Small automation shops and college robot labs that buy from our catalogue keep asking for an electric two-finger gripper with a long stroke, so that one set of jaws can pick up both a small bottle and a wide box without compressed air. Plan on 1,500 a year. It's a middle-priced product: it has to last for years, but cost counts. We're a precision machining shop. Our grinders can only be dressed for flat flanks, not curved profiles, and final assembly is done by hand.

The fingers should open 64 mm in all, evenly about the middle, at 50 mm/s each. It has to carry 1.2 kg by friction, so I want 120 N on each finger, and 180 N for a moment to break a tight grip loose, both taken 30 mm up the customer's jaws. Each finger must also stand 176 N pressed straight onto its face. Free play should be no more than 0.5 mm a finger. If the power fails it must keep hold of the part, and someone must be able to open it by hand with an ordinary tool. It works indoors, in dry and fairly clean air.

It goes on small arms, so keep it within 200 x 55 x 130 mm without the cable, and aim for 1,970 g. The supply is 24 V DC, 57 W at peak, and our separate controller takes one 18-way plug. Customers' brackets fix the mounting. Each broad side needs two M6 threads, 10 deep and 56 mm apart, 65 mm up from the back. The back needs two M8 threads, 16 deep, on opposite corners of a 56 x 32 mm rectangle. The back and one broad side also need 5 mm dowel holes. Each finger takes its jaw on four M4 threads at 28 x 22 mm, with one 3 mm dowel.

The designer's answer:

**What a tall jaw does to a low finger**

A 1.2 kg part weighs 11.8 N, so 120 N on each finger is ten times the weight. Even with slippery jaws at a friction of 0.1, two fingers hold 24 N. The harder requirement is the lever. The force acts 30 mm above the finger face, and whatever drives the finger sits below it. With the drive axis 63.5 mm under the load point, 120 N tips the finger with 120 x 63.5 = 7.6 N m, and 180 N with 11.4 N m. The guide must carry that and still run freely.

A plain sliding guide would be cheapest. Over a 42 mm finger, 7.6 N m becomes a couple of 181 N at each end. At a friction of 0.15 that drags with 2 x 181 x 0.15 = 54 N, nearly half the grip. So the fingers must roll. Balls want curved grooves, which our grinders can't make, and on flat flanks they would dent the steel. I use crossed rollers instead: bought strips of seven 3 mm rollers, running in plain 90-degree vees in one rail and in the legs of each finger. Rail and fingers are 420 stainless, milled, hardened to 55 HRC and ground. My estimate is 290 N on an end roller at full grip and 440 N at release, against 1,200 N allowed at that hardness. That estimate still has to be tested.

The rollers don't recirculate, so a strip travels half as far as its finger. This sets the finger's length: a 25 mm cage plus 16.1 mm of relative travel needs 41.1 mm, and the finger is 42. End plates shut the strips in, and push them back into place at full stroke if they have crept.

**Keeping hold with the power off**

A rack on each finger with one pinion between them is simple and fast. But a 20 mm pinion needs 2 x 120 x 0.010 = 2.4 N m, so it wants a gearbox, and it runs backwards when the power fails, so it also wants a brake. One screw with a right-hand and a left-hand thread does without the gearbox, leaves a brake little to hold and keeps the fingers centred.

The thread is trapezoidal, 12 x 2.5. On its mean diameter of 10.75 mm the lead angle is 4.2 degrees. Greased, at a friction of 0.10, the friction angle is 5.9 degrees, so the grip can't drive the screw back. The price is efficiency: 41 % when fresh, and 32 % once friction has aged to 0.15. I size for the aged case. Two fingers at 120 N need 240 x 2.5 / (2π x 0.32) = 0.30 N m at the screw, and a release at 180 N needs 0.45. Hard chrome on the shaft and nickel with PTFE on the nuts guard against galling, since all three pieces are stainless.

The two nuts load the shaft in opposite directions, so a centred grip cancels out within it. Only an uneven grip, or weight along the rail, puts thrust on the bearings; the belt loads them from the side. One 629 ball bearing at the belt end locates the shaft: a lock nut clamps its inner ring and a screwed-down stopper its outer ring. The other floats by 1 mm. Each end of the shaft has a screwdriver slot, reached through a 7 mm hole in the end cover.

The nuts mustn't tilt on the thread. Two T-shaped plates of 6 mm 304 hang from each finger, pass down on both sides of the rail and push the nut through 4 mm high pads level with the screw's axis. At release each tongue takes 90 N at 19 mm from its root: 1,710 N mm on a section modulus of 64 mm³, or 27 MPa.

**Fitting the motor into 200 mm**

In line with the screw, the bearings span 148 mm, the motor takes 59 and its encoder 18, which is 225 mm before any brake or coupling. So the motor lies under the screw, and a toothed belt joins them at one end. Pulleys of 21 and 24 teeth bring the release torque to 0.45 x 21/24 = 0.39 N m. With 7 % for belt and guide losses that is 0.42, and full grip needs 0.28. A NEMA 17 step motor with 0.75 N m of holding torque should give about 0.53 when stepping slowly. At a pitch radius of 10 mm, 0.42 N m pulls 42 N in a 6 mm HTD 3M belt that may carry 67. The motor sits on a 3 mm steel plate whose slots allow 1 mm each way for tension.

At 50 mm/s the screw turns at 1,200 rpm and the motor at 1,371. The motor is bought with a spring brake built on behind, 28 mm long, and its rear shaft runs on through the brake. An encoder with 800 pulses a turn on the rear shaft tells the controller of lost steps. There are no limit switches, so the axis homes against a stop.

All this goes into one aluminium body. Milled from solid it would start as a 2.3 kg block, most of it turned to chips. At 1,500 a year a 6063 extrusion pays: the motor bay, screw tunnel, cable duct and two lightening hollows come in the section, and milling adds the belt pocket, seats, slots, holes and threads. The flat plates are laser-cut, and the round pieces are turned. The bush for the leads is moulded in nitrile rubber.

Two 5 mm cables run from the motor and the encoder along the duct and leave through that bush. A cable tie behind it takes the pull on them. Six motor cores, two for the brake and five encoder lines use 13 of the plug's 18 ways.

**Getting it together**

Both nuts go onto the shaft first, equally far from its middle; the journals are thinner than the nuts' bores. This group slides in from the belt end and the stopper is screwed down. The second bearing and its circlip follow from the other end. The guide is built on the bench, with a slotted gauge to line up the pads, then lowered onto two pins so that the tongues straddle the nuts. With the fingers 60 mm apart, the two outer rail screws are reached through a 9 mm hole in each finger. The lead goes through the body ahead of the motor, then come belt, tension and covers. For service, the belt-end cover gives access to belt and pulleys.

**Where it meets the brief, and where it falls short**

One need is missed, the mass. The question on it needn't hold up the model that follows.

- **Stroke:** met, with 64.5 mm between the stops.
- **Grip and release:** torque is met by calculation, at 0.28 and 0.42 of 0.53 N m. The motor's torque and the roller loads are to be tested.
- **Payload:** 1.2 kg is met by calculation, at a jaw friction of 0.1 and the full 120 N. Of the 24 N, 12 are left for the arm's acceleration, enough for 10 m/s² straight up.
- **Speed:** 50 mm/s is to be tested, since a step motor weakens at 1,371 rpm.
- **176 N on a finger:** met. Over at least six working rollers it is 176 / (6 x 0.71) = 41 N each. At the ends of travel the strip sits 8 mm off centre and adds 1.4 N m, well below the grip's 7.6.
- **Free play:** 0.18 mm in the thread, 0.08 at the pads and 0.04 from the nut's turning make 0.30 mm. The bearing adds a little, so the total is to be tested on the first units.
- **Holding without power:** met by calculation. The thread angle holds only as long as the thread's friction stays above 0.07, and a slip would drop the part, so the motor has a 0.2 N m spring brake. The controller shuts it as soon as the part is gripped, since a stiff grip could go slack before a brake closed at the power failure itself. With no thread friction at all, the grip turns the motor with only 240 x 2.5 / (2π) x 21/24 = 84 N mm. Fresh grease on PTFE, and strong vibration, are still to be tested.
- **Opening by hand:** met, with about 0.33 N m on the screwdriver: 0.2 x 24/21 = 0.23 to slip the brake, and 0.10 to loosen an aged thread.
- **Size:** met, at 181 x 48 x 116 mm over the screw heads.
- **Mass:** missed. Frame with motor stator and brake 1,750 g, screw 125, rotor 126, fingers 286 and rollers 5 come to about 2,290 g, 16 % over. The brake is 150 g of that, by estimate. A smaller motor would help, but the release leaves little torque to give away. So we ask the buyer: can the small arms carry 2,290 g?
- **Supply:** 24 V is met. The 57 W peak, with the brake's 5 W included, depends on the controller's current limit and is to be tested.
- **Mounting, jaw threads and plug:** met as given.
- **Years of life:** to be tested, above all the thread, whose wear adds to the free play. The buyer still has to tell us how many grips a year to test for.
- **Cost:** not costed. Pieces, bought parts and hand assembly must be priced at 1,500 a year before release.

The rail is open, without bellows, which suits clean air but not chips or coolant. Nothing senses the grip force itself; the controller sets it by limiting the motor's current, and ageing grease will shift it. Set for 120 N on a fresh thread, the grip would sink to 120 x 0.32 / 0.41 = 94 N, so the limit must be set for the aged one.

design.py (build123d, millimetres) builds the pieces and their assembly, and ends with product, the parts list, where each made piece names the folder of its shop programs. Its other words: bodies: what moves as one, the first standing still; joins: how the copies of a body hold; joints: a tree, each at 0 in the pose drawn; flexible: thin and springy; stops: copies that meet at the end of a range; couples: gears, screws, belts and cables; cables: drawn only; order: each copy with the way it comes from, and how far; show: about six seconds of the product at work; set: formed after fitting; planet: wheels on a carrier; in_place: wound, tied or threaded where it sits; carries: the load of its use; yearly: how many are made in a year; spec: the ratings, loads, sizes and flows of such a product; lead: screwed in along its way; drives: what moves each axis; tools: tool points with their payload. Part 1 of 2:

FILE: design.py
"""Flat two-finger long-stroke electric gripper, size 32, stroke 64.

X runs along the rail, with zero midway between the fingers. Z rises from the back face.
"""
import math

from build123d import *


LOW = (Align.CENTER, Align.CENTER, Align.MIN)
HIGH = (Align.CENTER, Align.CENTER, Align.MAX)
PITCH = {2: 0.4, 2.5: 0.45, 3: 0.5, 4: 0.7, 6: 1.0, 8: 1.25}  # ISO metric coarse
CLEAR = {2: 2.4, 2.5: 2.9, 3: 3.4, 4: 4.5}  # ISO 273 clearance holes
LEAD_IN = 0.3
ROOT_R = 0.5  # in the corners of hardened pieces

# Axes
STROKE = 64  # of both fingers together
OVERTRAVEL = 0.25  # of each finger, so that tolerances don't shorten the stroke
GAP = 60  # between the fingers as they stand
SCREW_Z = 82.5
BELT_CENTRES = 44.23  # at which the belt is taut
MOTOR_Z = SCREW_Z - BELT_CENTRES

# Body
LEFT, RIGHT = -82, 90
THICK, HEIGHT = 48, 105
FOOT_R = 1
BEVEL_W, BEVEL_H = 5, 8
CHANNEL_W, RAIL_Z = 36, 101
GROOVES, GROOVE_Z, GROOVE_PITCH, GROOVE_W, GROOVE_DEEP = 9, 8.4, 4.4, 2.2, 0.6
LINE_Z, LINE_W, LINE_DEEP = 84, 0.8, 0.3
BAY_W, BAY_LOW, BAY_HIGH, BAY_R = 43, 16, 60.5, 2  # room for the motor, and for its travel as the belt is tensioned
DUCT_W, DUCT_LOW = 17, 3  # cable duct under the motor
TUNNEL_D = 23  # room for the nuts
VOID_W, VOID_LOW, VOID_HIGH = 4.5, 70, 89  # hollows that lighten the extrusion beside the tunnel
POCKET_X, POCKET_R = 75, 3.5  # belt pocket
POCKET_LOW, POCKET_STEP, POCKET_HIGH, POCKET_NECK = 6.5, 90, 98.5, 32
SLOT_W, RECESS_LENGTH, RECESS_LOW = 7, 138, 98  # along both sides of the rail, for the heads of the fixed plates' screws
SLOT_X, SLOT_LENGTH, SLOT_LOW = 38.5, 49, 75  # one for each tongue; the web between them carries the middle of the rail seat
MOUNT_X, MOUNT_Z, MOUNT_DEEP, MOUNT_CORE, MOUNT_SINK = 28, 65, 10, 5, 7.2  # M6 in both broad faces
BACK_Y = 16  # M8 x 16 in the back face
BACK_THREADS = [(-MOUNT_X, BACK_Y), (MOUNT_X, -BACK_Y)]
DATUM_D, DATUM_DEEP, DATUM_SLOT = 5, 5, 7  # hole and slot for ISO 2338 dowels
DATUM_X = 40  # on the far broad face
M3_DEEP = 8.5

# Side plates
PLATE_T = 2
CORNER_Y, CORNER_LOW, CORNER_HIGH = 19.5, 4, 93
CORNER_SCREWS = [(s * CORNER_Y, z) for s in (-1, 1) for z in (CORNER_LOW, CORNER_HIGH)]
WEB_SCREWS = [(s * 7, 66) for s in (-1, 1)]
MANUAL_D = 7
NOTCH_W, NOTCH_H, NOTCH_R = 14, 10.5, 3  # for the rubber bush

# Rubber bush and lead
RUBBER_W, RUBBER_H, RUBBER_R, RUBBER_T = 20, 12.5, 5, 2
SLIT_W = 0.4  # the knife cut by which the bush goes over the finished lead is squeezed shut, and is drawn as a seam
KEEPER_W, KEEPER_H = 16.6, 10.5  # the flange behind the side plate
CABLE_D, CABLE_Y, CABLE_Z = 5, 2.9, 6.5
SQUEEZE = 0.2  # of the bush, in its notch and round each cable: a fifth of its wall
TIE_W, TIE_T, TIE_HEAD = 2.5, 0.9, 4.5  # behind the bush, where it takes a pull on the lead
SLEEVE_L, SLEEVE_W, SLEEVE_H, SLEEVE_WALL = 65, 24, 20, 1
SLEEVE_NECK, SLEEVE_SHOULDER, NECK_W, NECK_H = 12, 38, 15, 10
CONNECTOR_L, CONNECTOR_X, CONNECTOR_Y = 24, 5, 72
CONTACT_ROWS, CONTACTS_A_ROW = 3, 6
BEAD = 0.4  # inside the sleeve's mouth, in front of the connector

# Guide
RAIL_L, RAIL_W, RAIL_H = 164, 14, 10
RAIL_SCREWS = [-49, -19, 19, 49]
RAIL_BORE_D, RAIL_BORE_DEEP = 8, 4.5
PIN_X, PIN_D, PIN_L, PIN_DEEP = 34, 4, 8, 4.5  # ISO 2338 m6 guide pins
PIN_TIGHT, PIN_FREE = PIN_D - 0.02, PIN_D + 0.02  # their holes in the body and in the rail
PIN_SLOT = 6  # the rail's second hole is a slot, which takes up pitch error and heat
FINGER_L, FINGER_W, FINGER_H, FINGER_Z = 42, 28, 10.5, 105.5
END_T, END_INSET = 1.5, 0.2
SIDE_GAP, ROOF_GAP, END_GAP = 0.6, 0.3, 0.3  # from the rail to a finger's legs, to its roof and to an end plate
BAND_W, BAND_DEEP = 12, 0.3
FLUTE_Z, FLUTE_W, FLUTE_DEEP = 3.2, 1, 0.4
JAW_X, JAW_Y = 14, 11  # M4 for the user's jaws
JAW_DEEP = 6  # for 5 of full thread
JAW_DOWEL_D = 3
JAW_DOWEL_DEEP = 3  # blind, so that the dowel can't sink onto the rail
ACCESS_X, ACCESS_D = -3.5, 9
END_SCREW_Y, END_SCREW_Z, END_SCREW_DEEP, SINK_D = 10.5, 4.5, 3.8, 4.5
# Taken 30 above the finger, a 120 N grip puts 290 N (1,800 MPa) on an end roller and a 180 N release 440 N (2,200 MPa); by ISO 14728-2 it bears 1,200 N at 55 HRC.
ROLLER_D, ROLLER_L, ROLLERS, ROLLER_PITCH, ROLLER_Z = 3, 2.8, 7, 3.5, 108.25
PRELOAD = 0.002  # the raceways are measured, and take the gauge of rollers that is so much larger
CAGE_L, CAGE_H, CAGE_T, CAGE_BAR, CAGE_PLAY = 25, 5, 0.4, 2.6, 0.06
ROLLER_Y = (RAIL_W + SIDE_GAP) / 2
VEE = (ROLLER_D - PRELOAD) / math.sqrt(2)  # from a roller's centre to the root of its groove
RELIEF_W = 0.5  # at that root, for the grinding wheel
ARCH_W, ARCH_H = RAIL_W + 2 * SIDE_GAP, RAIL_Z + RAIL_H + ROOF_GAP - FINGER_Z
FINGER_X = (GAP + FINGER_L) / 2 + END_T
STOP_X, STOP_DEEP = STROKE / 2 + OVERTRAVEL + FINGER_L + 2 * END_T + 4.5 / 2, 6  # M2.5 heads, 4.5 across, end the opening

# Fixed plates: the two under a finger straddle its nut, and push it on its axis
STRIP_L, STRIP_H, FIXED_T = 28, 4, 6
TONGUE_W, TONGUE_TIP, TONGUE_LOW, TONGUE_R = 8, 7, 75.5, 1.5
PAD_W, PAD_H = 8.92, 4  # all that bears in the nut's slot, level with the screw
FIXED_SCREW_X, FIXED_SCREW_Y, FIXED_SCREW_DEEP = 9.5, 11.5, 5.5
FIXED_HOLE_Z = FIXED_SCREW_Y - JAW_Y + FIXED_T / 2  # from the face that looks at the rail

# Screw: trapezoidal 12 x 2.5, right hand and left hand
THREAD_D, THREAD_ROOT, LEAD, THREAD_ANGLE = 12, 9.2, 2.5, 30
SHAFT_GROOVE, NUT_GROOVE = 1.0, 0.85  # widths at the root
THREAD_FROM, THREAD_TO, RELIEF_D = 4, 63, 9
BORE_D, JOURNAL_D, END_D = 9, 9.008, 8.98  # the bearings, their m5 journals, and the far end, which one slides over
LOCK_D, LOCK_PITCH, LOCK_NUT_AF, LOCK_NUT_H = 8, 0.75, 13, 4  # ISO 4035 nut; at 2 N m it clamps the locating bearing's inner ring with 1,500 N
LOCK_DRAW, LOCK_RELIEF_D, LOCK_RELIEF_W = 0.5, 6.8, 1.2  # the journal ends so far inside that ring, at the thread's relief
PULLEY_B_BORE, PULLEY_SEAT_D = 6, 5.98
SHAFT_LEFT, SHAFT_RIGHT = LEFT + 0.5, RIGHT - 0.5
KERF_W, KERF_DEEP = 1.2, 2  # screwdriver slot of the manual override
FLAT_DEEP, FLAT_W = 0.5, 5
NUT_D, NUT_INNER, NUT_OUTER = 22, 17, 7  # lengths to either side of its slot
NUT_BORE, NUT_ROOT, NUT_SLOT, NUT_FLAT = 9.5, 12.3, 9, 7.6  # the flats keep the nut from turning, 0.4 clear of the tongues
NUT_EDGE, NUT_MOUTH = 0.5, 12.6  # countersunk past the root, so that the thread starts blunt
BUSH_D, BUSH_BORE, BUSH_L = 13.5, 9.1, 3
BEARING_D, BEARING_W, INNER_RING_D = 26, 8, 14.4  # bearing 629-ZZ, greased for life
BEARING_X = THREAD_TO + BUSH_L
FLOAT = 1  # of the far bearing in its seat
CLIP_GROOVE_D, CLIP_GROOVE_W, CLIP_T = 8.6, 1.1, 1  # DIN 471 for a 9 mm shaft
STOPPER_D, STOPPER_T, STOPPER_BORE, SPIGOT_D = 31, 4, 22, 25.9
STOPPER_CIRCLE, EAR_R, EAR_BLEND = 17, 3.4, 3.5
STOPPER_SCREWS = [(STOPPER_CIRCLE * math.cos(math.radians(a)), STOPPER_CIRCLE * math.sin(math.radians(a))) for a in (45, 135, 270)]
STOPPER_GAP = 0.2  # under the stopper, so that its screws, at 0.3 N m, clamp the bearing's outer ring at any width
STOPPER_X = POCKET_X + STOPPER_GAP
SPIGOT_H = STOPPER_X - BEARING_X - BEARING_W

BELT_PITCH, BELT_W, BELT_TEETH, BELT_X = 3, 6, 52, 84
CORD, BELT_BACK, BELT_TOOTH_R, BELT_TOOTH_H = 0.381, 1.18, 0.87, 1.22
GULLET_R, GULLET_DEEP, GULLET_FLARE, TOOTH_EDGE_R = 0.91, 1.28, 7, 0.3  # the HTD 3M pulley groove
TEETH_A, TEETH_B = 21, 24
PULLEY_W, HUB_D, HUB_L = 7, 13, 2
FLANGE_D, FLANGE_T, FLANGE_RIM, FLANGE_BORE = 24, 1, 0.5, 13.05
LIP_IN, LIP_OUT, LIP_H = 11, 13.8, 0.5  # staked over the flanges
SET_SCREW_L, SET_SCREW_ANGLES = 5, (90, 0)  # the first bears on the shaft's flat; both lie under the grooves' roots
JOURNAL_END, PULLEY_SHOULDER = BEARING_X + BEARING_W - LOCK_DRAW, BELT_X - PULLEY_W / 2 - HUB_L

# Motor: NEMA 17 face
MOTOR_W, MOTOR_L, MOTOR_HOLES, PILOT_D, PILOT_H = 42, 59, 31, 22, 2
MOTOR_SHAFT_D, MOTOR_SHAFT_L, REAR_SHAFT_L, MOTOR_THREAD_DEEP = 5, 14, 12, 4.5
BELL_L, ROTOR_D, ROTOR_L = 9, 22, 37
BRAKE_D, BRAKE_L, DISC_D, DISC_T = 36, 28, 24, 3  # spring brake built on behind the motor; the rear shaft's length counts from its back
ENCODER_D, ENCODER_L, ENCODER_EAR, ENCODER_WALL = 30, 18, 18, 2
MOTOR_WAYS, ENCODER_WAYS, WAY_PITCH = 8, 5, 1.5  # the plugs differ, so that they can't be swapped
SOCKET_H, SOCKET_L, SOCKET_DEEP, SOCKET_WALL, PLUG_L, PLUG_PLAY = 8, 8, 6, 1, 10, 0.1
LATCH_W, LATCH_T, BARB_H, BARB_L, BARB_Z = 3, 0.6, 0.4, 1.5, 1
WHEEL_HUB_D, WHEEL_SCREW_D, WHEEL_SCREW_L, WHEEL_SCREW_Z = 10, 2, 3, -6  # the code wheel's hub, and its set screw, at 0.12 N m on the rear shaft's flat
KEY_HOLE_D, REAR_FLAT_L = 3, 8  # in the encoder's case, over that screw, and the flat under it
MOTOR_SOCKET = (0, -(MOTOR_W + SOCKET_H) / 2, -MOTOR_L)
ENCODER_SOCKET = (0, -8, -ENCODER_L - SOCKET_L)
MOTOR_PLATE_T, MOTOR_PLATE_LOW, MOTOR_PLATE_HIGH = 3, -30.5, 32  # from the motor's axis
SADDLE_W, SADDLE_LOW = 20, 22  # clears the bearing stopper
TENSION, TENSION_Y = 2, 15.5  # the slots let the motor move 1 each way
TENSION_SCREWS = [(s * TENSION_Y, z) for s in (-1, 1) for z in (-25.5, 27)]


def tip_radius(teeth):
    return teeth * BELT_PITCH / (2 * math.pi) - CORD


def set_screw_ways():
    return [Vector(1, 0, 0).rotate(Axis.Z, angle) for angle in SET_SCREW_ANGLES]


def across(x, y=0, z=0, way=1):
    """A plane square to the rail: its own x is Y, and its normal points along X."""
    return Plane((x, y, z), x_dir=(0, 1, 0), z_dir=(way, 0, 0))


def end_outline():
    """What the body and both side plates share, as (Y, Z)."""
    half = [(THICK / 2, 0), (THICK / 2, HEIGHT - BEVEL_H), (THICK / 2 - BEVEL_W, HEIGHT), (CHANNEL_W / 2, HEIGHT), (CHANNEL_W / 2, RAIL_Z)]
    with BuildSketch() as outline:
        Polygon(*half, *[(-y, z) for y, z in reversed(half)], align=None)
        fillet(outline.vertices().group_by(Axis.Y)[0], FOOT_R)
        fillet(outline.vertices().group_by(Axis.Y)[-1], 0.4)
    return outline.sketch


def body_section():
    """The extrusion, as (Y, Z)."""
    outline = end_outline()
    vees = [(GROOVE_Z + k * GROOVE_PITCH, GROOVE_W, GROOVE_DEEP) for k in range(GROOVES)] + [(LINE_Z, LINE_W, LINE_DEEP)]
    with BuildSketch() as section:
        add(outline)
        for s in (-1, 1):
            for z, width, deep in vees:
                Polygon((s * THICK / 2, z - s * width / 2), (s * THICK / 2, z + s * width / 2), (s * (THICK / 2 - deep), z), align=None, mode=Mode.SUBTRACT)
        with Locations((0, (BAY_LOW + BAY_HIGH) / 2)):
            RectangleRounded(BAY_W, BAY_HIGH - BAY_LOW, BAY_R, mode=Mode.SUBTRACT)
        with Locations((0, DUCT_LOW + BAY_LOW / 2)):
            RectangleRounded(DUCT_W, BAY_LOW, 0.5, mode=Mode.SUBTRACT)
        with Locations((0, SCREW_Z)):
            Circle(TUNNEL_D / 2, mode=Mode.SUBTRACT)
        with Locations(*[(s * (BAY_W - VOID_W) / 2, (VOID_LOW + VOID_HIGH) / 2) for s in (-1, 1)]):
            SlotOverall(VOID_HIGH - VOID_LOW, VOID_W, rotation=90, mode=Mode.SUBTRACT)
    return section.sketch


def belt_pocket():
    half = [(BAY_W / 2, POCKET_LOW), (BAY_W / 2, POCKET_STEP), (POCKET_NECK / 2, POCKET_STEP), (POCKET_NECK / 2, POCKET_HIGH)]
    with BuildSketch() as pocket:
        Polygon(*half, *[(-y, z) for y, z in reversed(half)], align=None)
        fillet([v for v in pocket.vertices() if abs(v.X) > POCKET_NECK / 2 + 1 or v.Y > POCKET_STEP + 1], POCKET_R)
    return pocket.sketch


def make_body():
    section, pocket = body_section(), belt_pocket()
    with BuildPart() as body:
        with BuildSketch(across(LEFT)):
            add(section)
        extrude(amount=RIGHT - LEFT)
        with BuildSketch(across(POCKET_X)):
            add(pocket)
        extrude(amount=RIGHT - POCKET_X, mode=Mode.SUBTRACT)
        with BuildSketch(Plane.XY.offset(RAIL_Z)):
            with Locations((0, -JAW_Y), (0, JAW_Y)):
                SlotOverall(RECESS_LENGTH, SLOT_W)
        extrude(amount=RECESS_LOW - RAIL_Z, mode=Mode.SUBTRACT)
        with BuildSketch(Plane.XY.offset(RECESS_LOW)):
            with GridLocations(2 * SLOT_X, 2 * JAW_Y, 2, 2):
                SlotOverall(SLOT_LENGTH, SLOT_W)
        extrude(amount=SLOT_LOW - RECESS_LOW, mode=Mode.SUBTRACT)
        # Bearing seats, H7
        with Locations(across(POCKET_X, 0, SCREW_Z)):
            CounterSinkHole(BEARING_D / 2, BEARING_D / 2 + LEAD_IN, POCKET_X - BEARING_X, 90)
        with Locations(across(LEFT, 0, SCREW_Z, -1)):
            CounterSinkHole(BEARING_D / 2, BEARING_D / 2 + LEAD_IN, -LEFT - BEARING_X + FLOAT, 90)
        # M3 for the side plates, the bearing stopper and the motor plate
        with Locations(*[across(LEFT, y, z, -1) for y, z in CORNER_SCREWS + WEB_SCREWS], *[across(RIGHT, y, z) for y, z in CORNER_SCREWS],
                       *[across(POCKET_X, y, SCREW_Z + z) for y, z in STOPPER_SCREWS], *[across(POCKET_X, y, MOTOR_Z + z) for y, z in TENSION_SCREWS]):
            Cylinder(3 / 2, M3_DEEP, align=HIGH, mode=Mode.SUBTRACT)
        # M4 and pin holes under the rail
        with Locations(*[(x, 0, RAIL_Z) for x in RAIL_SCREWS]):
            Cylinder(4 / 2, RAIL_Z - SCREW_Z, align=HIGH, mode=Mode.SUBTRACT)
        with Locations((-PIN_X, 0, RAIL_Z), (PIN_X, 0, RAIL_Z)):
            CounterSinkHole(PIN_TIGHT / 2, PIN_D / 2 + LEAD_IN, PIN_DEEP, 90)
        # M6 x 10 from both broad faces, on one core hole
        with Locations(*[Plane((x, s * THICK / 2, MOUNT_Z), z_dir=(0, s, 0)) for x in (-MOUNT_X, MOUNT_X) for s in (-1, 1)]):
            Cylinder(6 / 2, MOUNT_DEEP, align=HIGH, mode=Mode.SUBTRACT)
            CounterSinkHole(MOUNT_CORE / 2, MOUNT_SINK / 2, THICK / 2, 90)
        # M8 x 16 in the back face
        with Locations(*[(x, y, 0) for x, y in BACK_THREADS]):
            Cylinder(8 / 2, BAY_LOW, align=LOW, mode=Mode.SUBTRACT)
        # Dowel hole and slot in the back face and in the far broad face
        with BuildSketch():
            with Locations((-MOUNT_X, -BACK_Y)):
                Circle(DATUM_D / 2)
            with Locations((MOUNT_X, BACK_Y)):
                SlotOverall(DATUM_SLOT, DATUM_D)
        extrude(amount=DATUM_DEEP, mode=Mode.SUBTRACT)
        with BuildSketch(Plane.XZ.offset(-THICK / 2)):
            with Locations((-DATUM_X, MOUNT_Z)):
                Circle(DATUM_D / 2)
            with Locations((DATUM_X, MOUNT_Z)):
                SlotOverall(DATUM_SLOT, DATUM_D)
        extrude(amount=DATUM_DEEP, mode=Mode.SUBTRACT)
    return body.part


def arch(width, height, radius):
    """Stands on y = 0, with its upper corners rounded."""
    with BuildSketch() as shape:
        Rectangle(width, height, align=(Align.CENTER, Align.MIN))
        fillet(shape.vertices().group_by(Axis.Y)[-1], radius)
    return shape.sketch


def side_plate(screws, notched):
    outline, notch = end_outline(), arch(NOTCH_W, NOTCH_H, NOTCH_R)
    with BuildPart() as plate:
        with BuildSketch():
            add(outline)
            if notched:
                add(notch, mode=Mode.SUBTRACT)
            with Locations(*screws):
                Circle(CLEAR[3] / 2, mode=Mode.SUBTRACT)
            with Locations((0, SCREW_Z)):
                Circle(MANUAL_D / 2, mode=Mode.SUBTRACT)
        extrude(amount=PLATE_T)
    return plate.part


def make_side_plate_a():
    return side_plate(CORNER_SCREWS + WEB_SCREWS, notched=True)


def make_side_plate_b():
    return side_plate(CORNER_SCREWS, notched=False)


def make_rubber_bush():
    """As moulded, before it is squeezed; z = 0 is the outside of the side plate."""
    flange, neck = arch(RUBBER_W, RUBBER_H, RUBBER_R), arch(NOTCH_W + 2 * SQUEEZE, NOTCH_H + SQUEEZE, NOTCH_R + SQUEEZE)
    keeper = arch(KEEPER_W, KEEPER_H, NOTCH_R)
    with BuildPart() as bush:
        extrude(flange, amount=-RUBBER_T)
        fillet(bush.faces().sort_by(Axis.Z)[0].edges().filter_by(lambda e: e.center().Y > 0.1), 0.8)
        extrude(neck, amount=PLATE_T)
        with BuildSketch(Plane.XY.offset(PLATE_T)):
            with Locations((0, DUCT_LOW)):
                add(keeper)
        extrude(amount=RUBBER_T)
        with Locations((-CABLE_Y, CABLE_Z), (CABLE_Y, CABLE_Z)):
            Hole(CABLE_D / 2 - SQUEEZE)
        with Locations((0, CABLE_Z, -RUBBER_T)):
            Box(SLIT_W, RUBBER_H, SLIT_W, align=(Align.CENTER, Align.MIN, Align.MIN), mode=Mode.SUBTRACT)
    return bush.part


def make_cable_tie():
    """Drawn tight round both cables, with its tail cut off."""
    with BuildPart() as tie:
        with BuildSketch():
            SlotCenterToCenter(2 * CABLE_Y, CABLE_D + 2 * TIE_T)
            SlotCenterToCenter(2 * CABLE_Y, CABLE_D, mode=Mode.SUBTRACT)
        extrude(amount=TIE_W / 2, both=True)
        with Locations((0, CABLE_D / 2)):
            Box(TIE_HEAD, TIE_HEAD, TIE_HEAD, align=(Align.CENTER, Align.MIN, Align.CENTER))
    return tie.part


def raceways(z, outward):
    """Both vees about the rollers' centres, as (Y, Z): the rail's, or with outward the finger's."""
    with BuildSketch() as grooves:
        for s in (-1, 1):
            way = s if outward else -s
            Polygon((s * ROLLER_Y, z + way * VEE), (s * ROLLER_Y, z - way * VEE), (s * ROLLER_Y + way * VEE, z), align=None)
            with Locations((s * ROLLER_Y + way * VEE / 2, z)):
                Rectangle(VEE, RELIEF_W)
    return grooves.sketch


def make_rail():
    grooves = raceways(ROLLER_Z - RAIL_Z, outward=False)
    with BuildPart() as rail:
        with BuildSketch(Plane.YZ) as section:
            Rectangle(RAIL_W, RAIL_H, align=(Align.CENTER, Align.MIN))
            chamfer(section.vertices().group_by(Axis.Y)[-1], LEAD_IN)
            add(grooves, mode=Mode.SUBTRACT)
        extrude(amount=RAIL_L / 2, both=True)
        with Locations(*[(x, 0, RAIL_H) for x in RAIL_SCREWS]):
            CounterBoreHole(CLEAR[4] / 2, RAIL_BORE_D / 2, RAIL_BORE_DEEP)
        fillet(rail.edges().filter_by(GeomType.CIRCLE).group_by(SortBy.RADIUS)[-1].group_by(Axis.Z)[0], ROOT_R)
        with Locations((-STOP_X, 0, RAIL_H), (STOP_X, 0, RAIL_H)):
            Hole(2.5 / 2, STOP_DEEP)
        with BuildSketch():
            with Locations((PIN_X, 0)):
                Circle(PIN_FREE / 2)
            with Locations((-PIN_X, 0)):
                SlotOverall(PIN_SLOT, PIN_FREE)
        extrude(amount=PIN_DEEP, mode=Mode.SUBTRACT)
        chamfer(rail.edges(Select.LAST).group_by(Axis.Z)[0], LEAD_IN)
    return rail.part


def make_finger():
    """+X points away from the other finger. Each leg is tapped for a fixed plate."""
    grooves, over_rail = raceways(ROLLER_Z - FINGER_Z, outward=True), arch(ARCH_W, ARCH_H, ROOT_R)
    with BuildPart() as finger:
        with BuildSketch(Plane.YZ) as section:
            Rectangle(FINGER_W, FINGER_H, align=(Align.CENTER, Align.MIN))
            chamfer(section.vertices().group_by(Axis.Y)[-1], LEAD_IN)
            add(over_rail, mode=Mode.SUBTRACT)
            add(grooves, mode=Mode.SUBTRACT)
            with Locations((0, FINGER_H)):
                Rectangle(BAND_W, 2 * BAND_DEEP, mode=Mode.SUBTRACT)
            with Locations((-FINGER_W / 2, FLUTE_Z), (FINGER_W / 2, FLUTE_Z)):
                Rectangle(2 * FLUTE_DEEP, FLUTE_W, mode=Mode.SUBTRACT)
        extrude(amount=FINGER_L / 2, both=True)
        with Locations((0, 0, FINGER_H)):
            with GridLocations(2 * JAW_X, 2 * JAW_Y, 2, 2):
                Hole(4 / 2, JAW_DEEP)
            chamfer(finger.edges(Select.LAST).filter_by(GeomType.CIRCLE).group_by(Axis.Z)[0], PITCH[4] / 2)  # the threads' run-out
            with Locations((ACCESS_X, 0)):
                Hole(ACCESS_D / 2)
            with Locations((JAW_X, 0)):
                Hole(JAW_DOWEL_D / 2, BAND_DEEP + JAW_DOWEL_DEEP)
        with GridLocations(2 * FIXED_SCREW_X, 2 * FIXED_SCREW_Y, 2, 2):
            Hole(2.5 / 2, FIXED_SCREW_DEEP)
        with Locations(*[across(way * FINGER_L / 2, s * END_SCREW_Y, END_SCREW_Z, way) for way in (-1, 1) for s in (-1, 1)]):
            Hole(2 / 2, END_SCREW_DEEP)
        # Lead-in for the rollers
        for way in (-1, 1):
            for s in (-1, 1):
                for deep in (0, LEAD_IN):
                    with BuildSketch(across(way * (FINGER_L / 2 - deep), s * ROLLER_Y, ROLLER_Z - FINGER_Z)):
                        RegularPolygon(VEE + (LEAD_IN - deep) * math.sqrt(2), 4)
                loft(mode=Mode.SUBTRACT)
    return finger.part


def make_end_plate():
    """Closes the finger's raceways, and sets the cages back in place at each full stroke; z = 0 lies on the finger."""
    with BuildPart() as plate:
        with BuildSketch():
            with Locations((0, FINGER_H / 2)):
                RectangleRounded(FINGER_W - 2 * END_INSET, FINGER_H - 2 * END_INSET, 0.5)
            Rectangle(RAIL_W + 2 * END_GAP, ARCH_H - ROOF_GAP + END_GAP, align=(Align.CENTER, Align.MIN), mode=Mode.SUBTRACT)
        extrude(amount=END_T)
        with Locations((-END_SCREW_Y, END_SCREW_Z, END_T), (END_SCREW_Y, END_SCREW_Z, END_T)):
            CounterSinkHole(CLEAR[2] / 2, SINK_D / 2, counter_sink_angle=90)
    return plate.part


def make_fixed_plate():
    """y = 0 lies against the finger, and the tongue hangs toward -y."""
    pad, ramp = SCREW_Z - FINGER_Z, (PAD_W - TONGUE_W) / 2
    half = [(STRIP_L / 2, 0), (STRIP_L / 2, -STRIP_H), (TONGUE_W / 2, -STRIP_H), (TONGUE_W / 2, pad + PAD_H / 2 + ramp),
            (PAD_W / 2, pad + PAD_H / 2), (PAD_W / 2, pad - PAD_H / 2), (TONGUE_TIP / 2, TONGUE_LOW - FINGER_Z)]
    with BuildPart() as plate:
        with BuildSketch() as tee:
            Polygon(*reversed(half), *[(-x, y) for x, y in half], align=None)
            fillet([v for v in tee.vertices().group_by(Axis.Y)[-2] if abs(v.X) < TONGUE_W], TONGUE_R)
        extrude(amount=FIXED_T)
        with Locations(*[Plane((s * FIXED_SCREW_X, 0, FIXED_HOLE_Z), z_dir=(0, 1, 0)) for s in (-1, 1)]):
            Hole(CLEAR[2.5] / 2)
    return plate.part


def thread_turn(root_d, open_d, root_width, left):
    """One turn of a trapezoidal groove about Z, starting at +X and z = 0."""
    mouth = root_width + abs(open_d - root_d) * math.tan(math.radians(THREAD_ANGLE / 2))
    corners = [(root_d / 2, 0, -root_width / 2), (open_d / 2, 0, -mouth / 2), (open_d / 2, 0, mouth / 2), (root_d / 2, 0, root_width / 2)]
    path = Edge.make_helix(LEAD, LEAD, root_d / 2, lefthand=left)
    return Solid.sweep(Face(Wire.make_polygon(corners)), path, is_frenet=True)


def make_slide_shaft():
    """Along Z: the right-hand thread and the pulley lie toward +Z. Each thread is the other's mirror image, which centres the fingers."""
    seat_end, crest = BEARING_X + BEARING_W, THREAD_D / 2
    thread = [(RELIEF_D / 2, THREAD_FROM), (crest, THREAD_FROM + (THREAD_D - RELIEF_D) / 2), (crest, THREAD_TO - 0.5), (crest - 0.5, THREAD_TO), (JOURNAL_D / 2, THREAD_TO)]
    right = [(JOURNAL_D / 2, JOURNAL_END - LEAD_IN), (JOURNAL_D / 2 - LEAD_IN, JOURNAL_END), (LOCK_RELIEF_D / 2, JOURNAL_END), (LOCK_RELIEF_D / 2, JOURNAL_END + LOCK_RELIEF_W),
             (LOCK_D / 2, JOURNAL_END + LOCK_RELIEF_W), (LOCK_D / 2, PULLEY_SHOULDER - 0.5), (LOCK_D / 2 - 0.5, PULLEY_SHOULDER), (PULLEY_SEAT_D / 2, PULLEY_SHOULDER),
             (PULLEY_SEAT_D / 2, SHAFT_RIGHT - 0.5), (PULLEY_SEAT_D / 2 - 0.5, SHAFT_RIGHT), (0, SHAFT_RIGHT)]
    left = [(JOURNAL_D / 2, seat_end), (CLIP_GROOVE_D / 2, seat_end), (CLIP_GROOVE_D / 2, seat_end + CLIP_GROOVE_W), (END_D / 2, seat_end + CLIP_GROOVE_W),
            (END_D / 2, -SHAFT_LEFT - 0.5), (END_D / 2 - 0.5, -SHAFT_LEFT), (0, -SHAFT_LEFT)]
    turns = range(math.floor(THREAD_FROM / LEAD), math.ceil(THREAD_TO / LEAD))
    with BuildPart() as shaft:
        with BuildSketch(Plane.XZ):
            Polygon(*[(r, -z) for r, z in reversed(thread + left)], *thread, *right, align=None)
        revolve(axis=Axis.Z)
        for hand, starts in ((False, [k * LEAD for k in turns]), (True, [-(k + 1) * LEAD for k in turns])):
            groove = thread_turn(THREAD_ROOT, THREAD_D + 0.4, SHAFT_GROOVE, hand)
            for alternate in (starts[::2], starts[1::2]):
                add([Pos(0, 0, z) * groove for z in alternate], mode=Mode.SUBTRACT, clean=False)
        with Locations((0, PULLEY_SEAT_D / 2, BELT_X)):
            Box(PULLEY_SEAT_D, 2 * FLAT_DEEP, FLAT_W, mode=Mode.SUBTRACT)
        with Locations((0, 0, SHAFT_LEFT), (0, 0, SHAFT_RIGHT)):
            Box(THREAD_D, KERF_W, 2 * KERF_DEEP, mode=Mode.SUBTRACT)
    return shaft.part


def slide_nut(left):
    """Along Z, with a slot for a tongue on either side at z = 0."""
    groove = thread_turn(NUT_ROOT, NUT_BORE - 0.4, NUT_GROOVE, left)
    with BuildPart() as nut:
        with Locations((0, 0, -NUT_INNER)):
            Cylinder(NUT_D / 2, NUT_INNER + NUT_OUTER, align=LOW)
        chamfer(nut.edges().filter_by(GeomType.CIRCLE), NUT_EDGE)
        with Locations((0, 0, NUT_OUTER), Plane((0, 0, -NUT_INNER), z_dir=(0, 0, -1))):
            CounterSinkHole(NUT_BORE / 2, NUT_MOUTH / 2, counter_sink_angle=90)
        with PolarLocations(NUT_FLAT, 2):
            Box(NUT_D, NUT_D, NUT_SLOT, align=(Align.MIN, Align.CENTER, Align.CENTER), mode=Mode.SUBTRACT)
        for k in range(-math.ceil(NUT_INNER / LEAD) - 1, math.ceil(NUT_OUTER / LEAD)):
            add(Pos(0, 0, (k + 0.5) * LEAD) * groove, mode=Mode.SUBTRACT, clean=False)
    return nut.part


def make_slide_nut_r():
    return slide_nut(left=False)


def make_slide_nut_l():
    return slide_nut(left=True)


def ring(outside, bore, length, broken=0):
    with BuildPart() as part:
        Cylinder(outside / 2, length, align=LOW)
        if broken:
            chamfer(part.edges().filter_by(GeomType.CIRCLE), broken)
        Hole(bore / 2)
    return part.part


def make_slide_bush():
    return ring(BUSH_D, BUSH_BORE, BUSH_L, LEAD_IN)


def make_bearing_inner():
    return ring(INNER_RING_D, BORE_D, BEARING_W)


def make_bearing_outer():
    return ring(BEARING_D, INNER_RING_D + 0.1, BEARING_W, LEAD_IN)


def make_circlip():
    with BuildPart() as clip:
        with BuildSketch():
            with Locations((0, -0.3)):
                Circle(CLIP_GROOVE_D / 2 + 1.4)
            with Locations((-1.9, 5.6), (1.9, 5.6)):
                Circle(1.4)
                Circle(0.6, mode=Mode.SUBTRACT)
            Circle(CLIP_GROOVE_D / 2, mode=Mode.SUBTRACT)
            Rectangle(1.2, BORE_D, align=(Align.CENTER, Align.MIN), mode=Mode.SUBTRACT)
        extrude(amount=CLIP_T)
    return clip.part


def make_lock_nut():
    with BuildPart() as nut:
        with BuildSketch():
            RegularPolygon(LOCK_NUT_AF / 2, 6, major_radius=False)
        extrude(amount=LOCK_NUT_H)
        with BuildSketch(Plane.XZ):
            corner = LOCK_NUT_AF / math.sqrt(3)
            Polygon((LOCK_D / 2, 0), (LOCK_NUT_AF / 2, 0), (corner, 0.2 * LOCK_NUT_H), (corner, 0.8 * LOCK_NUT_H), (LOCK_NUT_AF / 2, LOCK_NUT_H), (LOCK_D / 2, LOCK_NUT_H), align=None)
        revolve(axis=Axis.Z, mode=Mode.INTERSECT)
    return nut.part


def stopper_outline():
    with BuildSketch() as outline:
        Circle(STOPPER_D / 2)
        with Locations(*STOPPER_SCREWS):
            Circle(EAR_R)
        fillet([v for v in outline.vertices() if any(abs(math.dist((v.X, v.Y), c) - EAR_R) + abs(math.hypot(v.X, v.Y) - STOPPER_D / 2) < 0.01 for c in STOPPER_SCREWS)], EAR_BLEND)
    return outline.sketch


def make_bearing_stopper():
    """z = 0 stands just clear of the belt pocket's floor; the spigot clamps the bearing's outer ring against the seat's shoulder."""
    outline = stopper_outline()
    with BuildPart() as stopper:
        extrude(outline, amount=STOPPER_T)
        Cylinder(SPIGOT_D / 2, SPIGOT_H, align=HIGH)
        chamfer(stopper.edges().group_by(Axis.Z)[0], LEAD_IN)
        Hole(STOPPER_BORE / 2)
        with Locations(*STOPPER_SCREWS):
            Hole(CLEAR[3] / 2)
    return stopper.part


def toothed(teeth):
    """A pulley's outline, with a groove on -Y."""
    tip, flare = tip_radius(teeth), math.radians(GULLET_FLARE)
    foot = (-GULLET_R * math.sin(flare), GULLET_R * math.cos(flare))
    mouth = (foot[0] + GULLET_DEEP, foot[1] + GULLET_DEEP * math.tan(flare))
    with BuildSketch() as groove:
        with BuildLine():
            ThreePointArc(foot, (-GULLET_R, 0), (foot[0], -foot[1]))
            Polyline(foot, mouth, (mouth[0], -mouth[1]), (foot[0], -foot[1]))
        make_face()
    with BuildSketch() as outline:
        Circle(tip)
        with PolarLocations(tip - GULLET_DEEP + GULLET_R, teeth, start_angle=-90):
            add(groove.sketch, mode=Mode.SUBTRACT)
        fillet([v for v in outline.edges().filter_by(GeomType.LINE).vertices() if math.hypot(v.X, v.Y) > tip - 0.01], TOOTH_EDGE_R)
    return outline.sketch


def pulley_a(lip_out, lip_h):
    teeth, seat = toothed(TEETH_A), PULLEY_W + 2 * FLANGE_T
    with BuildPart() as pulley:
        Cylinder(lip_out / 2, seat + 2 * lip_h)
        Cylinder(LIP_IN / 2, seat + 2 * lip_h, mode=Mode.SUBTRACT)
        Cylinder(lip_out / 2, seat, mode=Mode.SUBTRACT)
        Cylinder(HUB_D / 2, seat)
        extrude(teeth, amount=PULLEY_W / 2, both=True)
        Hole(MOTOR_SHAFT_D / 2)
        chamfer(pulley.edges().filter_by(GeomType.CIRCLE).filter_by(lambda e: abs(e.radius - MOTOR_SHAFT_D / 2) < 0.001), LEAD_IN)
        with Locations(*[Plane((0, 0, 0), z_dir=way) for way in set_screw_ways()]):
            Cylinder(3 / 2, FLANGE_D, align=LOW, mode=Mode.SUBTRACT)
    return pulley.part


def make_pulley_a():
    """The motor's pulley, with both lips staked over the flanges."""
    return pulley_a(LIP_OUT, LIP_H)


def make_pulley_b():
    """The screw's pulley; its hub stops on the shoulder beyond the lock nut."""
    teeth = toothed(TEETH_B)
    with BuildPart() as pulley:
        Cylinder(HUB_D / 2, HUB_L + PULLEY_W / 2, align=HIGH)
        chamfer(pulley.edges().group_by(Axis.Z)[0], LEAD_IN)
        extrude(teeth, amount=PULLEY_W / 2, both=True)
        Hole(PULLEY_B_BORE / 2)
        chamfer(pulley.edges().filter_by(GeomType.CIRCLE).filter_by(lambda e: abs(e.radius - PULLEY_B_BORE / 2) < 0.001), LEAD_IN)
        with Locations(*[Plane((0, 0, 0), z_dir=way) for way in set_screw_ways()]):
            Cylinder(3 / 2, FLANGE_D, align=LOW, mode=Mode.SUBTRACT)
    return pulley.part


def flange_profile():
    """As (radius, z); z = 0 faces the belt, and the rim leans away from it."""
    return [(FLANGE_BORE / 2, 0), (tip_radius(TEETH_A), 0), (FLANGE_D / 2, FLANGE_T - FLANGE_RIM), (FLANGE_D / 2, FLANGE_T), (FLANGE_BORE / 2, FLANGE_T)]


def make_flange():
    with BuildPart() as flange:
        with BuildSketch(Plane.XZ):
            Polygon(*flange_profile(), align=None)
        revolve(axis=Axis.Z)
    return flange.part


def belt_side(out):
    """Half the belt's way, at that distance from the pulleys' tips, from under the motor to over the screw."""
    small, large = tip_radius(TEETH_A) + out, tip_radius(TEETH_B) + out
    lean = math.asin((large - small) / BELT_CENTRES)
    low, high = (small * math.cos(lean), -small * math.sin(lean)), (large * math.cos(lean), BELT_CENTRES - large * math.sin(lean))
    with BuildLine() as side:
        RadiusArc((0, -small), low, -small)
        Line(low, high)
        RadiusArc(high, (0, BELT_CENTRES + large), -large)
    return side.wire()


def make_belt():
    """Round the motor's axis at the origin and the screw's on +Y."""
    back, land, cord = belt_side(BELT_BACK), belt_side(0), belt_side(CORD)
    steps = [2 * k / BELT_TEETH for k in range(BELT_TEETH // 2 + 1)]
    teeth = [(cord @ t, math.degrees(math.atan2((cord % t).Y, (cord % t).X))) for t in steps]
    places = [Location(p, turn) for p, turn in teeth] + [Location((-p.X, p.Y, 0), -turn) for p, turn in teeth[1:-1]]
    stem = BELT_TOOTH_H - BELT_TOOTH_R
    with BuildPart() as belt:
        with BuildSketch():
            for side, mode in ((back, Mode.ADD), (land, Mode.SUBTRACT)):
                with BuildLine():
                    add(side)
                    mirror(about=Plane.YZ)
                make_face(mode=mode)
            with Locations(*places), Locations((0, CORD + stem / 2)):
                SlotCenterToCenter(stem, 2 * BELT_TOOTH_R, rotation=90)
        extrude(amount=BELT_W / 2, both=True)
    return belt.part


def make_motor_plate():
    with BuildPart() as plate:
        with BuildSketch() as outline:
            with Locations((0, MOTOR_PLATE_LOW)):
                Rectangle(MOTOR_W, MOTOR_PLATE_HIGH - MOTOR_PLATE_LOW, align=(Align.CENTER, Align.MIN))
            with Locations((0, SADDLE_LOW)):
                Rectangle(SADDLE_W, MOTOR_W, align=(Align.CENTER, Align.MIN), mode=Mode.SUBTRACT)
            fillet(outline.vertices(), POCKET_R)
            Circle((PILOT_D + 0.2) / 2, mode=Mode.SUBTRACT)
            with GridLocations(MOTOR_HOLES, MOTOR_HOLES, 2, 2):
                Circle(CLEAR[3] / 2, mode=Mode.SUBTRACT)
            with Locations(*TENSION_SCREWS):
                SlotCenterToCenter(TENSION, CLEAR[3], rotation=90, mode=Mode.SUBTRACT)
        extrude(amount=MOTOR_PLATE_T)
    return plate.part


def plug_outline(ways, play=0):
    """One corner is cut off as a key."""
    with BuildSketch() as outline:
        Rectangle(ways * WAY_PITCH + 1 - play, SOCKET_H - 2 * SOCKET_WALL - play)
        chamfer(outline.vertices().group_by(Axis.X)[0].sort_by(Axis.Y)[0], 1.5)
    return outline.sketch


def socket(ways):
    """Open toward -Z, with its mouth at z = 0 and a window for the plug's barb."""
    mouth = plug_outline(ways)
    with BuildPart() as part:
        Box(ways * WAY_PITCH + 1 + 2 * SOCKET_WALL, SOCKET_H, SOCKET_L, align=LOW)
        extrude(mouth, amount=SOCKET_DEEP, dir=(0, 0, 1), mode=Mode.SUBTRACT)
        with Locations((0, -SOCKET_H / 2, BARB_Z)):
            Box(LATCH_W + 2 * PLUG_PLAY, SOCKET_H, BARB_L + PLUG_PLAY, align=LOW, mode=Mode.SUBTRACT)
    return part.part


def plug(ways):
    """Its latch springs from the tip, and is pressed in at the tail to let go."""
    outline, face, tail = plug_outline(ways, PLUG_PLAY), SOCKET_WALL + (PLUG_PLAY - SOCKET_H) / 2, SOCKET_DEEP - PLUG_L
    with BuildPart() as part:
        with BuildSketch(Plane.XY.offset(SOCKET_DEEP)):
            add(outline)
        extrude(amount=-PLUG_L)
        with Locations((0, face, tail)):
            Box(LATCH_W + 2 * LATCH_T, 6 * LATCH_T, PLUG_L - LATCH_T, align=LOW, mode=Mode.SUBTRACT)
        with BuildSketch(Plane.YZ):
            Polygon((face, tail), (face + LATCH_T, tail), (face + LATCH_T, SOCKET_DEEP), (face, SOCKET_DEEP), (face, BARB_Z + BARB_L), (face - BARB_H, BARB_Z), (face, BARB_Z), align=None)
        extrude(amount=LATCH_W / 2, both=True)
    return part.part


def make_motor_plug():
    return plug(MOTOR_WAYS)


def make_encoder_plug():
    return plug(ENCODER_WAYS)


def make_motor_stator():
    """z = 0 is the mounting face."""
    jack = socket(MOTOR_WAYS)
    with BuildPart() as stator:
        for z, length, corner in ((0, BELL_L, 3), (-BELL_L, MOTOR_L - 2 * BELL_L, 6), (BELL_L - MOTOR_L, BELL_L, 3)):
            with BuildSketch(Plane.XY.offset(z)) as frame:
                Rectangle(MOTOR_W, MOTOR_W)
                chamfer(frame.vertices(), corner)
            extrude(amount=-length)
        Cylinder(PILOT_D / 2, PILOT_H, align=LOW)
        chamfer(stator.edges().group_by(Axis.Z)[-1], LEAD_IN)
        with BuildSketch(Plane.XY.offset(-MOTOR_L)):
            Circle(BRAKE_D / 2)
            SlotCenterToCenter(2 * ENCODER_EAR, 5.6)
        extrude(amount=-BRAKE_L)
        with Locations((0, 0, -MOTOR_L / 2)):
            Cylinder(ROTOR_D / 2 + 0.1, ROTOR_L + 0.2, mode=Mode.SUBTRACT)
        with Locations((0, 0, -MOTOR_L - BRAKE_L / 2)):
            Cylinder(DISC_D / 2 + 0.1, DISC_T + 0.2, mode=Mode.SUBTRACT)
        Hole(MOTOR_SHAFT_D / 2 + 0.03)
        with GridLocations(MOTOR_HOLES, MOTOR_HOLES, 2, 2):
            Hole(3 / 2, MOTOR_THREAD_DEEP)
        with Locations((-ENCODER_EAR, 0, -MOTOR_L - BRAKE_L), (ENCODER_EAR, 0, -MOTOR_L - BRAKE_L)):
            Hole(2.5 / 2, 6)
        with Locations(MOTOR_SOCKET):
            add(jack)
    return stator.part


def make_motor_rotor():
    with BuildPart() as rotor:
        with Locations((0, 0, MOTOR_SHAFT_L)):
            Cylinder(MOTOR_SHAFT_D / 2, MOTOR_SHAFT_L + MOTOR_L + BRAKE_L + REAR_SHAFT_L, align=HIGH)
        chamfer(rotor.edges().filter_by(GeomType.CIRCLE), LEAD_IN)
        with Locations((0, 0, -MOTOR_L / 2)):
            Cylinder(ROTOR_D / 2, ROTOR_L)
        with Locations((0, 0, -MOTOR_L - BRAKE_L / 2)):
            Cylinder(DISC_D / 2, DISC_T)
        with Locations((0, MOTOR_SHAFT_D / 2, MOTOR_SHAFT_L)):
            Box(MOTOR_SHAFT_D, 2 * FLAT_DEEP, MOTOR_SHAFT_L - 4, align=HIGH, mode=Mode.SUBTRACT)
        with Locations((0, MOTOR_SHAFT_D / 2, -MOTOR_L - BRAKE_L - REAR_SHAFT_L)):
            Box(MOTOR_SHAFT_D, 2 * FLAT_DEEP, REAR_FLAT_L, align=LOW, mode=Mode.SUBTRACT)
    return rotor.part


def make_encoder_case():
    """z = 0 lies on the brake's rear face. The fork inside is the read head."""
    jack = socket(ENCODER_WAYS)
    with BuildPart() as case:
        Cylinder(ENCODER_D / 2, ENCODER_L, align=HIGH)
        chamfer(case.edges().group_by(Axis.Z)[0], 1)
        with BuildSketch():
            SlotCenterToCenter(2 * ENCODER_EAR, 5.6)
        extrude(amount=-ENCODER_WALL)
        with Locations((0, 0, -ENCODER_WALL)):
            Cylinder(ENCODER_D / 2 - ENCODER_WALL, ENCODER_L - 2 * ENCODER_WALL, align=HIGH, mode=Mode.SUBTRACT)
        with Locations(*[(0, ENCODER_WALL - ENCODER_D / 2 + 2, -REAR_SHAFT_L + 2 + side) for side in (-2, 2)]):
            Box(8, 6, 2.5)
        Hole(MOTOR_SHAFT_D / 2 + 0.5, ENCODER_WALL)
        with Locations((-ENCODER_EAR, 0), (ENCODER_EAR, 0)):
            Hole(CLEAR[2.5] / 2)
        with Locations(Plane((0, 0, WHEEL_SCREW_Z), z_dir=(0, 1, 0))):
            Cylinder(KEY_HOLE_D / 2, ENCODER_D, align=LOW, mode=Mode.SUBTRACT)
        with Locations(ENCODER_SOCKET):
            add(jack)
    return case.part


def make_encoder_wheel():
    """A metal code wheel, whose aluminium hub slides onto the rear shaft and is locked by a set screw."""
    with BuildPart() as wheel:
        with Locations((0, 0, -REAR_SHAFT_L + 2)):
            Cylinder(ENCODER_D / 2 - ENCODER_WALL - 1, 0.6)
            Cylinder(WHEEL_HUB_D / 2, REAR_SHAFT_L - 2.5 - ENCODER_WALL, align=LOW)
        Hole(MOTOR_SHAFT_D / 2)
        with Locations(Plane((0, 0, WHEEL_SCREW_Z), z_dir=(0, 1, 0))):
            Cylinder(WHEEL_SCREW_D / 2, WHEEL_HUB_D, align=LOW, mode=Mode.SUBTRACT)
    return wheel.part


def make_connector_sleeve():
    """Along Z, from where the cables go in."""
    with BuildPart() as sleeve:
        for wall, mode in ((0, Mode.ADD), (SLEEVE_WALL, Mode.SUBTRACT)):
            with BuildPart(mode=mode):
                with BuildSketch():
                    RectangleRounded(NECK_W - 2 * wall, NECK_H - 2 * wall, 4.5 - wall)
                extrude(amount=SLEEVE_NECK)
                with BuildSketch(Plane.XY.offset(SLEEVE_NECK)):
                    RectangleRounded(NECK_W - 2 * wall, NECK_H - 2 * wall, 4.5 - wall)
                with BuildSketch(Plane.XY.offset(SLEEVE_SHOULDER)):
                    RectangleRounded(SLEEVE_W - 2 * wall, SLEEVE_H - 2 * wall, 3 - wall)
                loft()
                with BuildSketch(Plane.XY.offset(SLEEVE_SHOULDER)):
                    RectangleRounded(SLEEVE_W - 2 * wall, SLEEVE_H - 2 * wall, 3 - wall)
                extrude(amount=SLEEVE_L - SLEEVE_SHOULDER)
        with BuildSketch(Plane.XY.offset(SLEEVE_L)):
            RectangleRounded(SLEEVE_W, SLEEVE_H, 3)
            offset(amount=-SLEEVE_WALL - BEAD, mode=Mode.SUBTRACT)
        extrude(amount=SLEEVE_SHOULDER + CONNECTOR_L - SLEEVE_L)
        chamfer(sleeve.faces().sort_by(Axis.Z)[-1].inner_wires()[0].edges(), 2 * BEAD)
    return sleeve.part


def make_connector():
    """Three rows of pins in a keyed shroud that opens toward +Z."""
    width, height = SLEEVE_W - 2 * SLEEVE_WALL, SLEEVE_H - 2 * SLEEVE_WALL
    with BuildPart() as connector:
        with BuildSketch():
            RectangleRounded(width, height, 3 - SLEEVE_WALL)
        extrude(amount=CONNECTOR_L)
        with BuildSketch(Plane.XY.offset(CONNECTOR_L)):
            RectangleRounded(width - 3, height - 3, 1)
            with Locations((width / 4, height / 2 - 1.5)):
                Rectangle(2, 3, mode=Mode.SUBTRACT)
        extrude(amount=-CONNECTOR_L / 2, mode=Mode.SUBTRACT)
        with Locations((0, 0, CONNECTOR_L / 2)):
            with GridLocations(2.5, 3.5, CONTACTS_A_ROW, CONTACT_ROWS):
                Box(0.8, 0.8, 8, align=LOW)
    return connector.part


def screw(d, length, head, drive):
    """The bearing face is z = 0. head: its outline as (radius, z); drive: the key's size, or None for a cross recess."""
    tip, top = 0.12 * d, head[-1][1]
    with BuildPart() as part:
        with BuildSketch(Plane.XZ):
            Polygon((0, -length), (d / 2 - tip, -length), (d / 2, tip - length), *head, (0, top), align=None)
        revolve(axis=Axis.Z)
        with BuildSketch(Plane.XY.offset(top)):
            if drive:
                RegularPolygon(drive / 2, 6, major_radius=False)
            else:
                Rectangle(d, d / 4)
                Rectangle(d / 4, d)
        extrude(amount=-0.45 * d, mode=Mode.SUBTRACT)
    return part.part


def make_cap_screw(d, length):
    across_head, key = {2.5: (4.5, 2), 3: (5.5, 2.5), 4: (7, 3)}[d]
    return screw(d, length, [(d / 2, 0), (across_head / 2, 0), (across_head / 2, 0.9 * d), (across_head / 2 - 0.1 * d, d)], key)


def make_button_screw(d, length):
    across_head, high, key = {3: (5.7, 1.65, 2)}[d]
    r = across_head / 2
    return screw(d, length, [(d / 2, 0), (r, 0), (r, 0.15 * high), (0.91 * r, 0.4 * high), (0.72 * r, 0.75 * high), (0.45 * r, high)], key)


def make_pan_screw(d, length):
    across_head, high = {2.5: (5, 2.1), 3: (5.6, 2.4)}[d]
    r = across_head / 2
    return screw(d, length, [(d / 2, 0), (r, 0), (r, 0.45 * high), (0.92 * r, 0.68 * high), (0.77 * r, 0.87 * high), (0.57 * r, high)], None)


def make_countersunk_screw(d, length):
    return screw(d, length, [(d / 2, -0.62 * d), (1.12 * d, 0)], 1.3)


def make_set_screw(d, length):
    return screw(d, length, [(d / 2, 0)], d / 2)


def make_guide_pin():
    with BuildPart() as pin:
        Cylinder(PIN_D / 2, PIN_L, align=LOW)
        chamfer(pin.edges().filter_by(GeomType.CIRCLE), 0.4)
    return pin.part


def make_roller():
    with BuildPart() as roller:
        Cylinder(ROLLER_D / 2, ROLLER_L)
        chamfer(roller.edges().filter_by(GeomType.CIRCLE), 0.1)
    return roller.part


def roller_places():
    """In their cage, each square to its neighbours."""
    return [Location(((k - (ROLLERS - 1) / 2) * ROLLER_PITCH, 0, 0), (45 * (-1) ** k, 0, 0)) for k in range(ROLLERS)]

def make_roller_cage():
    """Along X: a web that runs in the gap beside the rail, and a square bar whose pockets keep the rollers apart and square."""
    with BuildPart() as cage:
        with BuildSketch(Plane.YZ):
            Rectangle(CAGE_T, CAGE_H)
            Rectangle(CAGE_BAR, CAGE_BAR, rotation=45)
        extrude(amount=CAGE_L / 2, both=True)
        with Locations(*roller_places()):
            Cylinder((ROLLER_D + CAGE_PLAY) / 2, ROLLER_L + CAGE_PLAY, mode=Mode.SUBTRACT)
    return cage.part


def at(x, y=0, z=0, way=1):
    return Location(across(x, y, z, way))


def upright(x, y, z, way=1):
    """Like at, but the piece's own y points up whichever way it faces."""
    return Location(Plane((x, y, z), x_dir=(0, way, 0), z_dir=(way, 0, 0)))


def set_screws(pulley, shaft_d):
    reach = shaft_d / 2 + SET_SCREW_L
    return [pulley * Location(Plane(way * (reach - sunk), z_dir=way)) for way, sunk in zip(set_screw_ways(), (FLAT_DEEP, 0))]


SIDES = (1, -1)  # the right finger, then the left
MOTOR_REAR, TIE_X = POCKET_X - MOTOR_L, LEFT + RUBBER_T + TIE_HEAD / 2
BRAKE_REAR = MOTOR_REAR - BRAKE_L
ON_SCREW, ON_MOTOR = at(BELT_X, 0, SCREW_Z), at(BELT_X, 0, MOTOR_Z)
# The rollers don't recirculate: a cage is central in its finger at half stroke, and rolls half as far, in the free length between the end plates.
ROW_X = FINGER_X - (GAP - STROKE / 2 - OVERTRAVEL) / 4
ROW_SIDES = dict(enumerate([(side, s) for side in SIDES for s in SIDES], 1))  # each strip's finger, and its side of the rail
ROWS = [Location((side * ROW_X, s * ROLLER_Y, ROLLER_Z), (0, 0, 90 - 90 * s)) for side, s in ROW_SIDES.values()]
FINGER_ENDS = [(side * FINGER_X + way * FINGER_L / 2, way) for side in SIDES for way in (-side, side)]

if __name__ == "__main__":
    finger, end_plate, fixed_plate, roller_cage, roller = make_finger(), make_end_plate(), make_fixed_plate(), make_roller_cage(), make_roller()
    slide_bush, bearing_inner, bearing_outer, flange = make_slide_bush(), make_bearing_inner(), make_bearing_outer(), make_flange()
    guide_pin, set_screw, end_screw = make_guide_pin(), make_set_screw(3, SET_SCREW_L), make_countersunk_screw(2, 4)
    rail_screw, stop_screw, fixed_screw = make_cap_screw(4, 12), make_cap_screw(2.5, 4), make_cap_screw(2.5, 8)
    stopper_screw, tension_screw, motor_screw = make_button_screw(3, 10), make_cap_screw(3, 8), make_cap_screw(3, 6)
    side_screw, encoder_screw = make_pan_screw(3, 8), make_pan_screw(2.5, 6)
    assembly = Compound(children=[
        Location((0, 0, 0)) * make_body(),  # Body-1
        at(LEFT - PLATE_T) * make_side_plate_a(),  # Side plate A-1
        at(RIGHT) * make_side_plate_b(),  # Side plate B-1
        at(LEFT - PLATE_T) * make_rubber_bush(),  # Rubber bush-1
        at(TIE_X, 0, CABLE_Z) * make_cable_tie(),  # Cable tie-1
        *[at(LEFT - PLATE_T, y, z, -1) * side_screw for y, z in CORNER_SCREWS + WEB_SCREWS],  # Side screw
        *[at(RIGHT + PLATE_T, y, z) * side_screw for y, z in CORNER_SCREWS],  # Side screw
        *[Location((side * PIN_X, 0, RAIL_Z - PIN_DEEP)) * guide_pin for side in SIDES],  # Guide pin
        Location((0, 0, RAIL_Z)) * make_rail(),  # Rail-1
        *[Location((x, 0, RAIL_Z + RAIL_H - RAIL_BORE_DEEP)) * rail_screw for x in RAIL_SCREWS],  # Rail screw
        *[Location((side * STOP_X, 0, RAIL_Z + RAIL_H)) * stop_screw for side in SIDES],  # Stop screw
        *[Location((side * FINGER_X, 0, FINGER_Z), (0, 0, 90 - 90 * side)) * finger for side in SIDES],  # Finger
        *[upright(x, 0, FINGER_Z, way) * end_plate for x, way in FINGER_ENDS],  # End plate
        *[at(x + way * END_T, s * END_SCREW_Y, FINGER_Z + END_SCREW_Z, way) * end_screw for x, way in FINGER_ENDS for s in SIDES],  # End screw
        *[row * roller_cage for row in ROWS],  # Roller cage
        *[row * place * roller for row in ROWS for place in roller_places()],  # Roller
        *[Location(Plane((side * FINGER_X, s * (JAW_Y - FIXED_T / 2), FINGER_Z), x_dir=(-s, 0, 0), z_dir=(0, s, 0))) * fixed_plate for side in SIDES for s in SIDES],  # Fixed plate
        *[Location((side * FINGER_X + t * FIXED_SCREW_X, s * FIXED_SCREW_Y, FINGER_Z - STRIP_H), (180, 0, 0)) * fixed_screw for side in SIDES for s in SIDES for t in SIDES],  # Fixed plate screw
        at(0, 0, SCREW_Z) * make_slide_shaft(),  # Slide shaft-1
        at(FINGER_X, 0, SCREW_Z) * make_slide_nut_r(),  # Slide nut R-1
        at(-FINGER_X, 0, SCREW_Z, -1) * make_slide_nut_l(),  # Slide nut L-1
        *[at(side * THREAD_TO, 0, SCREW_Z, side) * slide_bush for side in SIDES],  # Slide bush
        *[at(side * BEARING_X, 0, SCREW_Z, side) * bearing_inner for side in SIDES],  # Bearing inner ring
        *[at(side * BEARING_X, 0, SCREW_Z, side) * bearing_outer for side in SIDES],  # Bearing outer ring
        at(-BEARING_X - BEARING_W, 0, SCREW_Z, -1) * make_circlip(),  # Circlip-1
        at(BEARING_X + BEARING_W, 0, SCREW_Z) * make_lock_nut(),  # Lock nut-1
        at(STOPPER_X, 0, SCREW_Z) * make_bearing_stopper(),  # Bearing stopper-1
        *[at(STOPPER_X + STOPPER_T, y, SCREW_Z + z) * stopper_screw for y, z in STOPPER_SCREWS],  # Stopper screw
        ON_SCREW * make_pulley_b(),  # Pulley B-1
        ON_MOTOR * make_pulley_a(),  # Pulley A-1
        *[at(BELT_X + side * PULLEY_W / 2, 0, MOTOR_Z, side) * flange for side in SIDES],  # Flange
        *[place * set_screw for place in set_screws(ON_SCREW, PULLEY_SEAT_D) + set_screws(ON_MOTOR, MOTOR_SHAFT_D)],  # Set screw
        ON_MOTOR * make_belt(),  # Belt-1
        at(POCKET_X, 0, MOTOR_Z) * make_motor_plate(),  # Motor plate-1
        *[at(POCKET_X + MOTOR_PLATE_T, y, MOTOR_Z + z) * tension_screw for y, z in TENSION_SCREWS],  # Tension screw
        *[at(POCKET_X + MOTOR_PLATE_T, s * MOTOR_HOLES / 2, MOTOR_Z + t * MOTOR_HOLES / 2) * motor_screw for s in SIDES for t in SIDES],  # Motor screw
        at(POCKET_X, 0, MOTOR_Z) * make_motor_stator(),  # Motor stator-1
        at(POCKET_X, 0, MOTOR_Z) * make_motor_rotor(),  # Motor rotor-1
        at(BRAKE_REAR, 0, MOTOR_Z) * make_encoder_case(),  # Encoder case-1
        at(BRAKE_REAR, 0, MOTOR_Z) * make_encoder_wheel(),  # Encoder wheel-1
        *[at(BRAKE_REAR - ENCODER_WALL, s * ENCODER_EAR, MOTOR_Z, -1) * encoder_screw for s in SIDES],  # Encoder screw
        Location((BRAKE_REAR + WHEEL_SCREW_Z, 0, MOTOR_Z + MOTOR_SHAFT_D / 2 - FLAT_DEEP + WHEEL_SCREW_L)) * make_set_screw(WHEEL_SCREW_D, WHEEL_SCREW_L),  # Encoder set screw-1
        at(MOTOR_REAR, 0, MOTOR_Z + MOTOR_SOCKET[1]) * make_motor_plug(),  # Motor plug-1
        at(BRAKE_REAR + ENCODER_SOCKET[2], 0, MOTOR_Z + ENCODER_SOCKET[1]) * make_encoder_plug(),  # Encoder plug-1
        at(CONNECTOR_X, CONNECTOR_Y, SLEEVE_H / 2) * make_connector_sleeve(),  # Connector sleeve-1
        at(CONNECTOR_X + SLEEVE_SHOULDER, CONNECTOR_Y, SLEEVE_H / 2) * make_connector(),  # Connector-1
    ])


def copies(name, first, last):
    return [f"{name}-{k}" for k in range(first, last + 1)]


def finger_copies(k, nut):
    return [f"Finger-{k}", nut, *copies("End plate", 2 * k - 1, 2 * k), *copies("End screw", 4 * k - 3, 4 * k),
            *copies("Fixed plate", 2 * k - 1, 2 * k), *copies("Fixed plate screw", 4 * k - 3, 4 * k)]
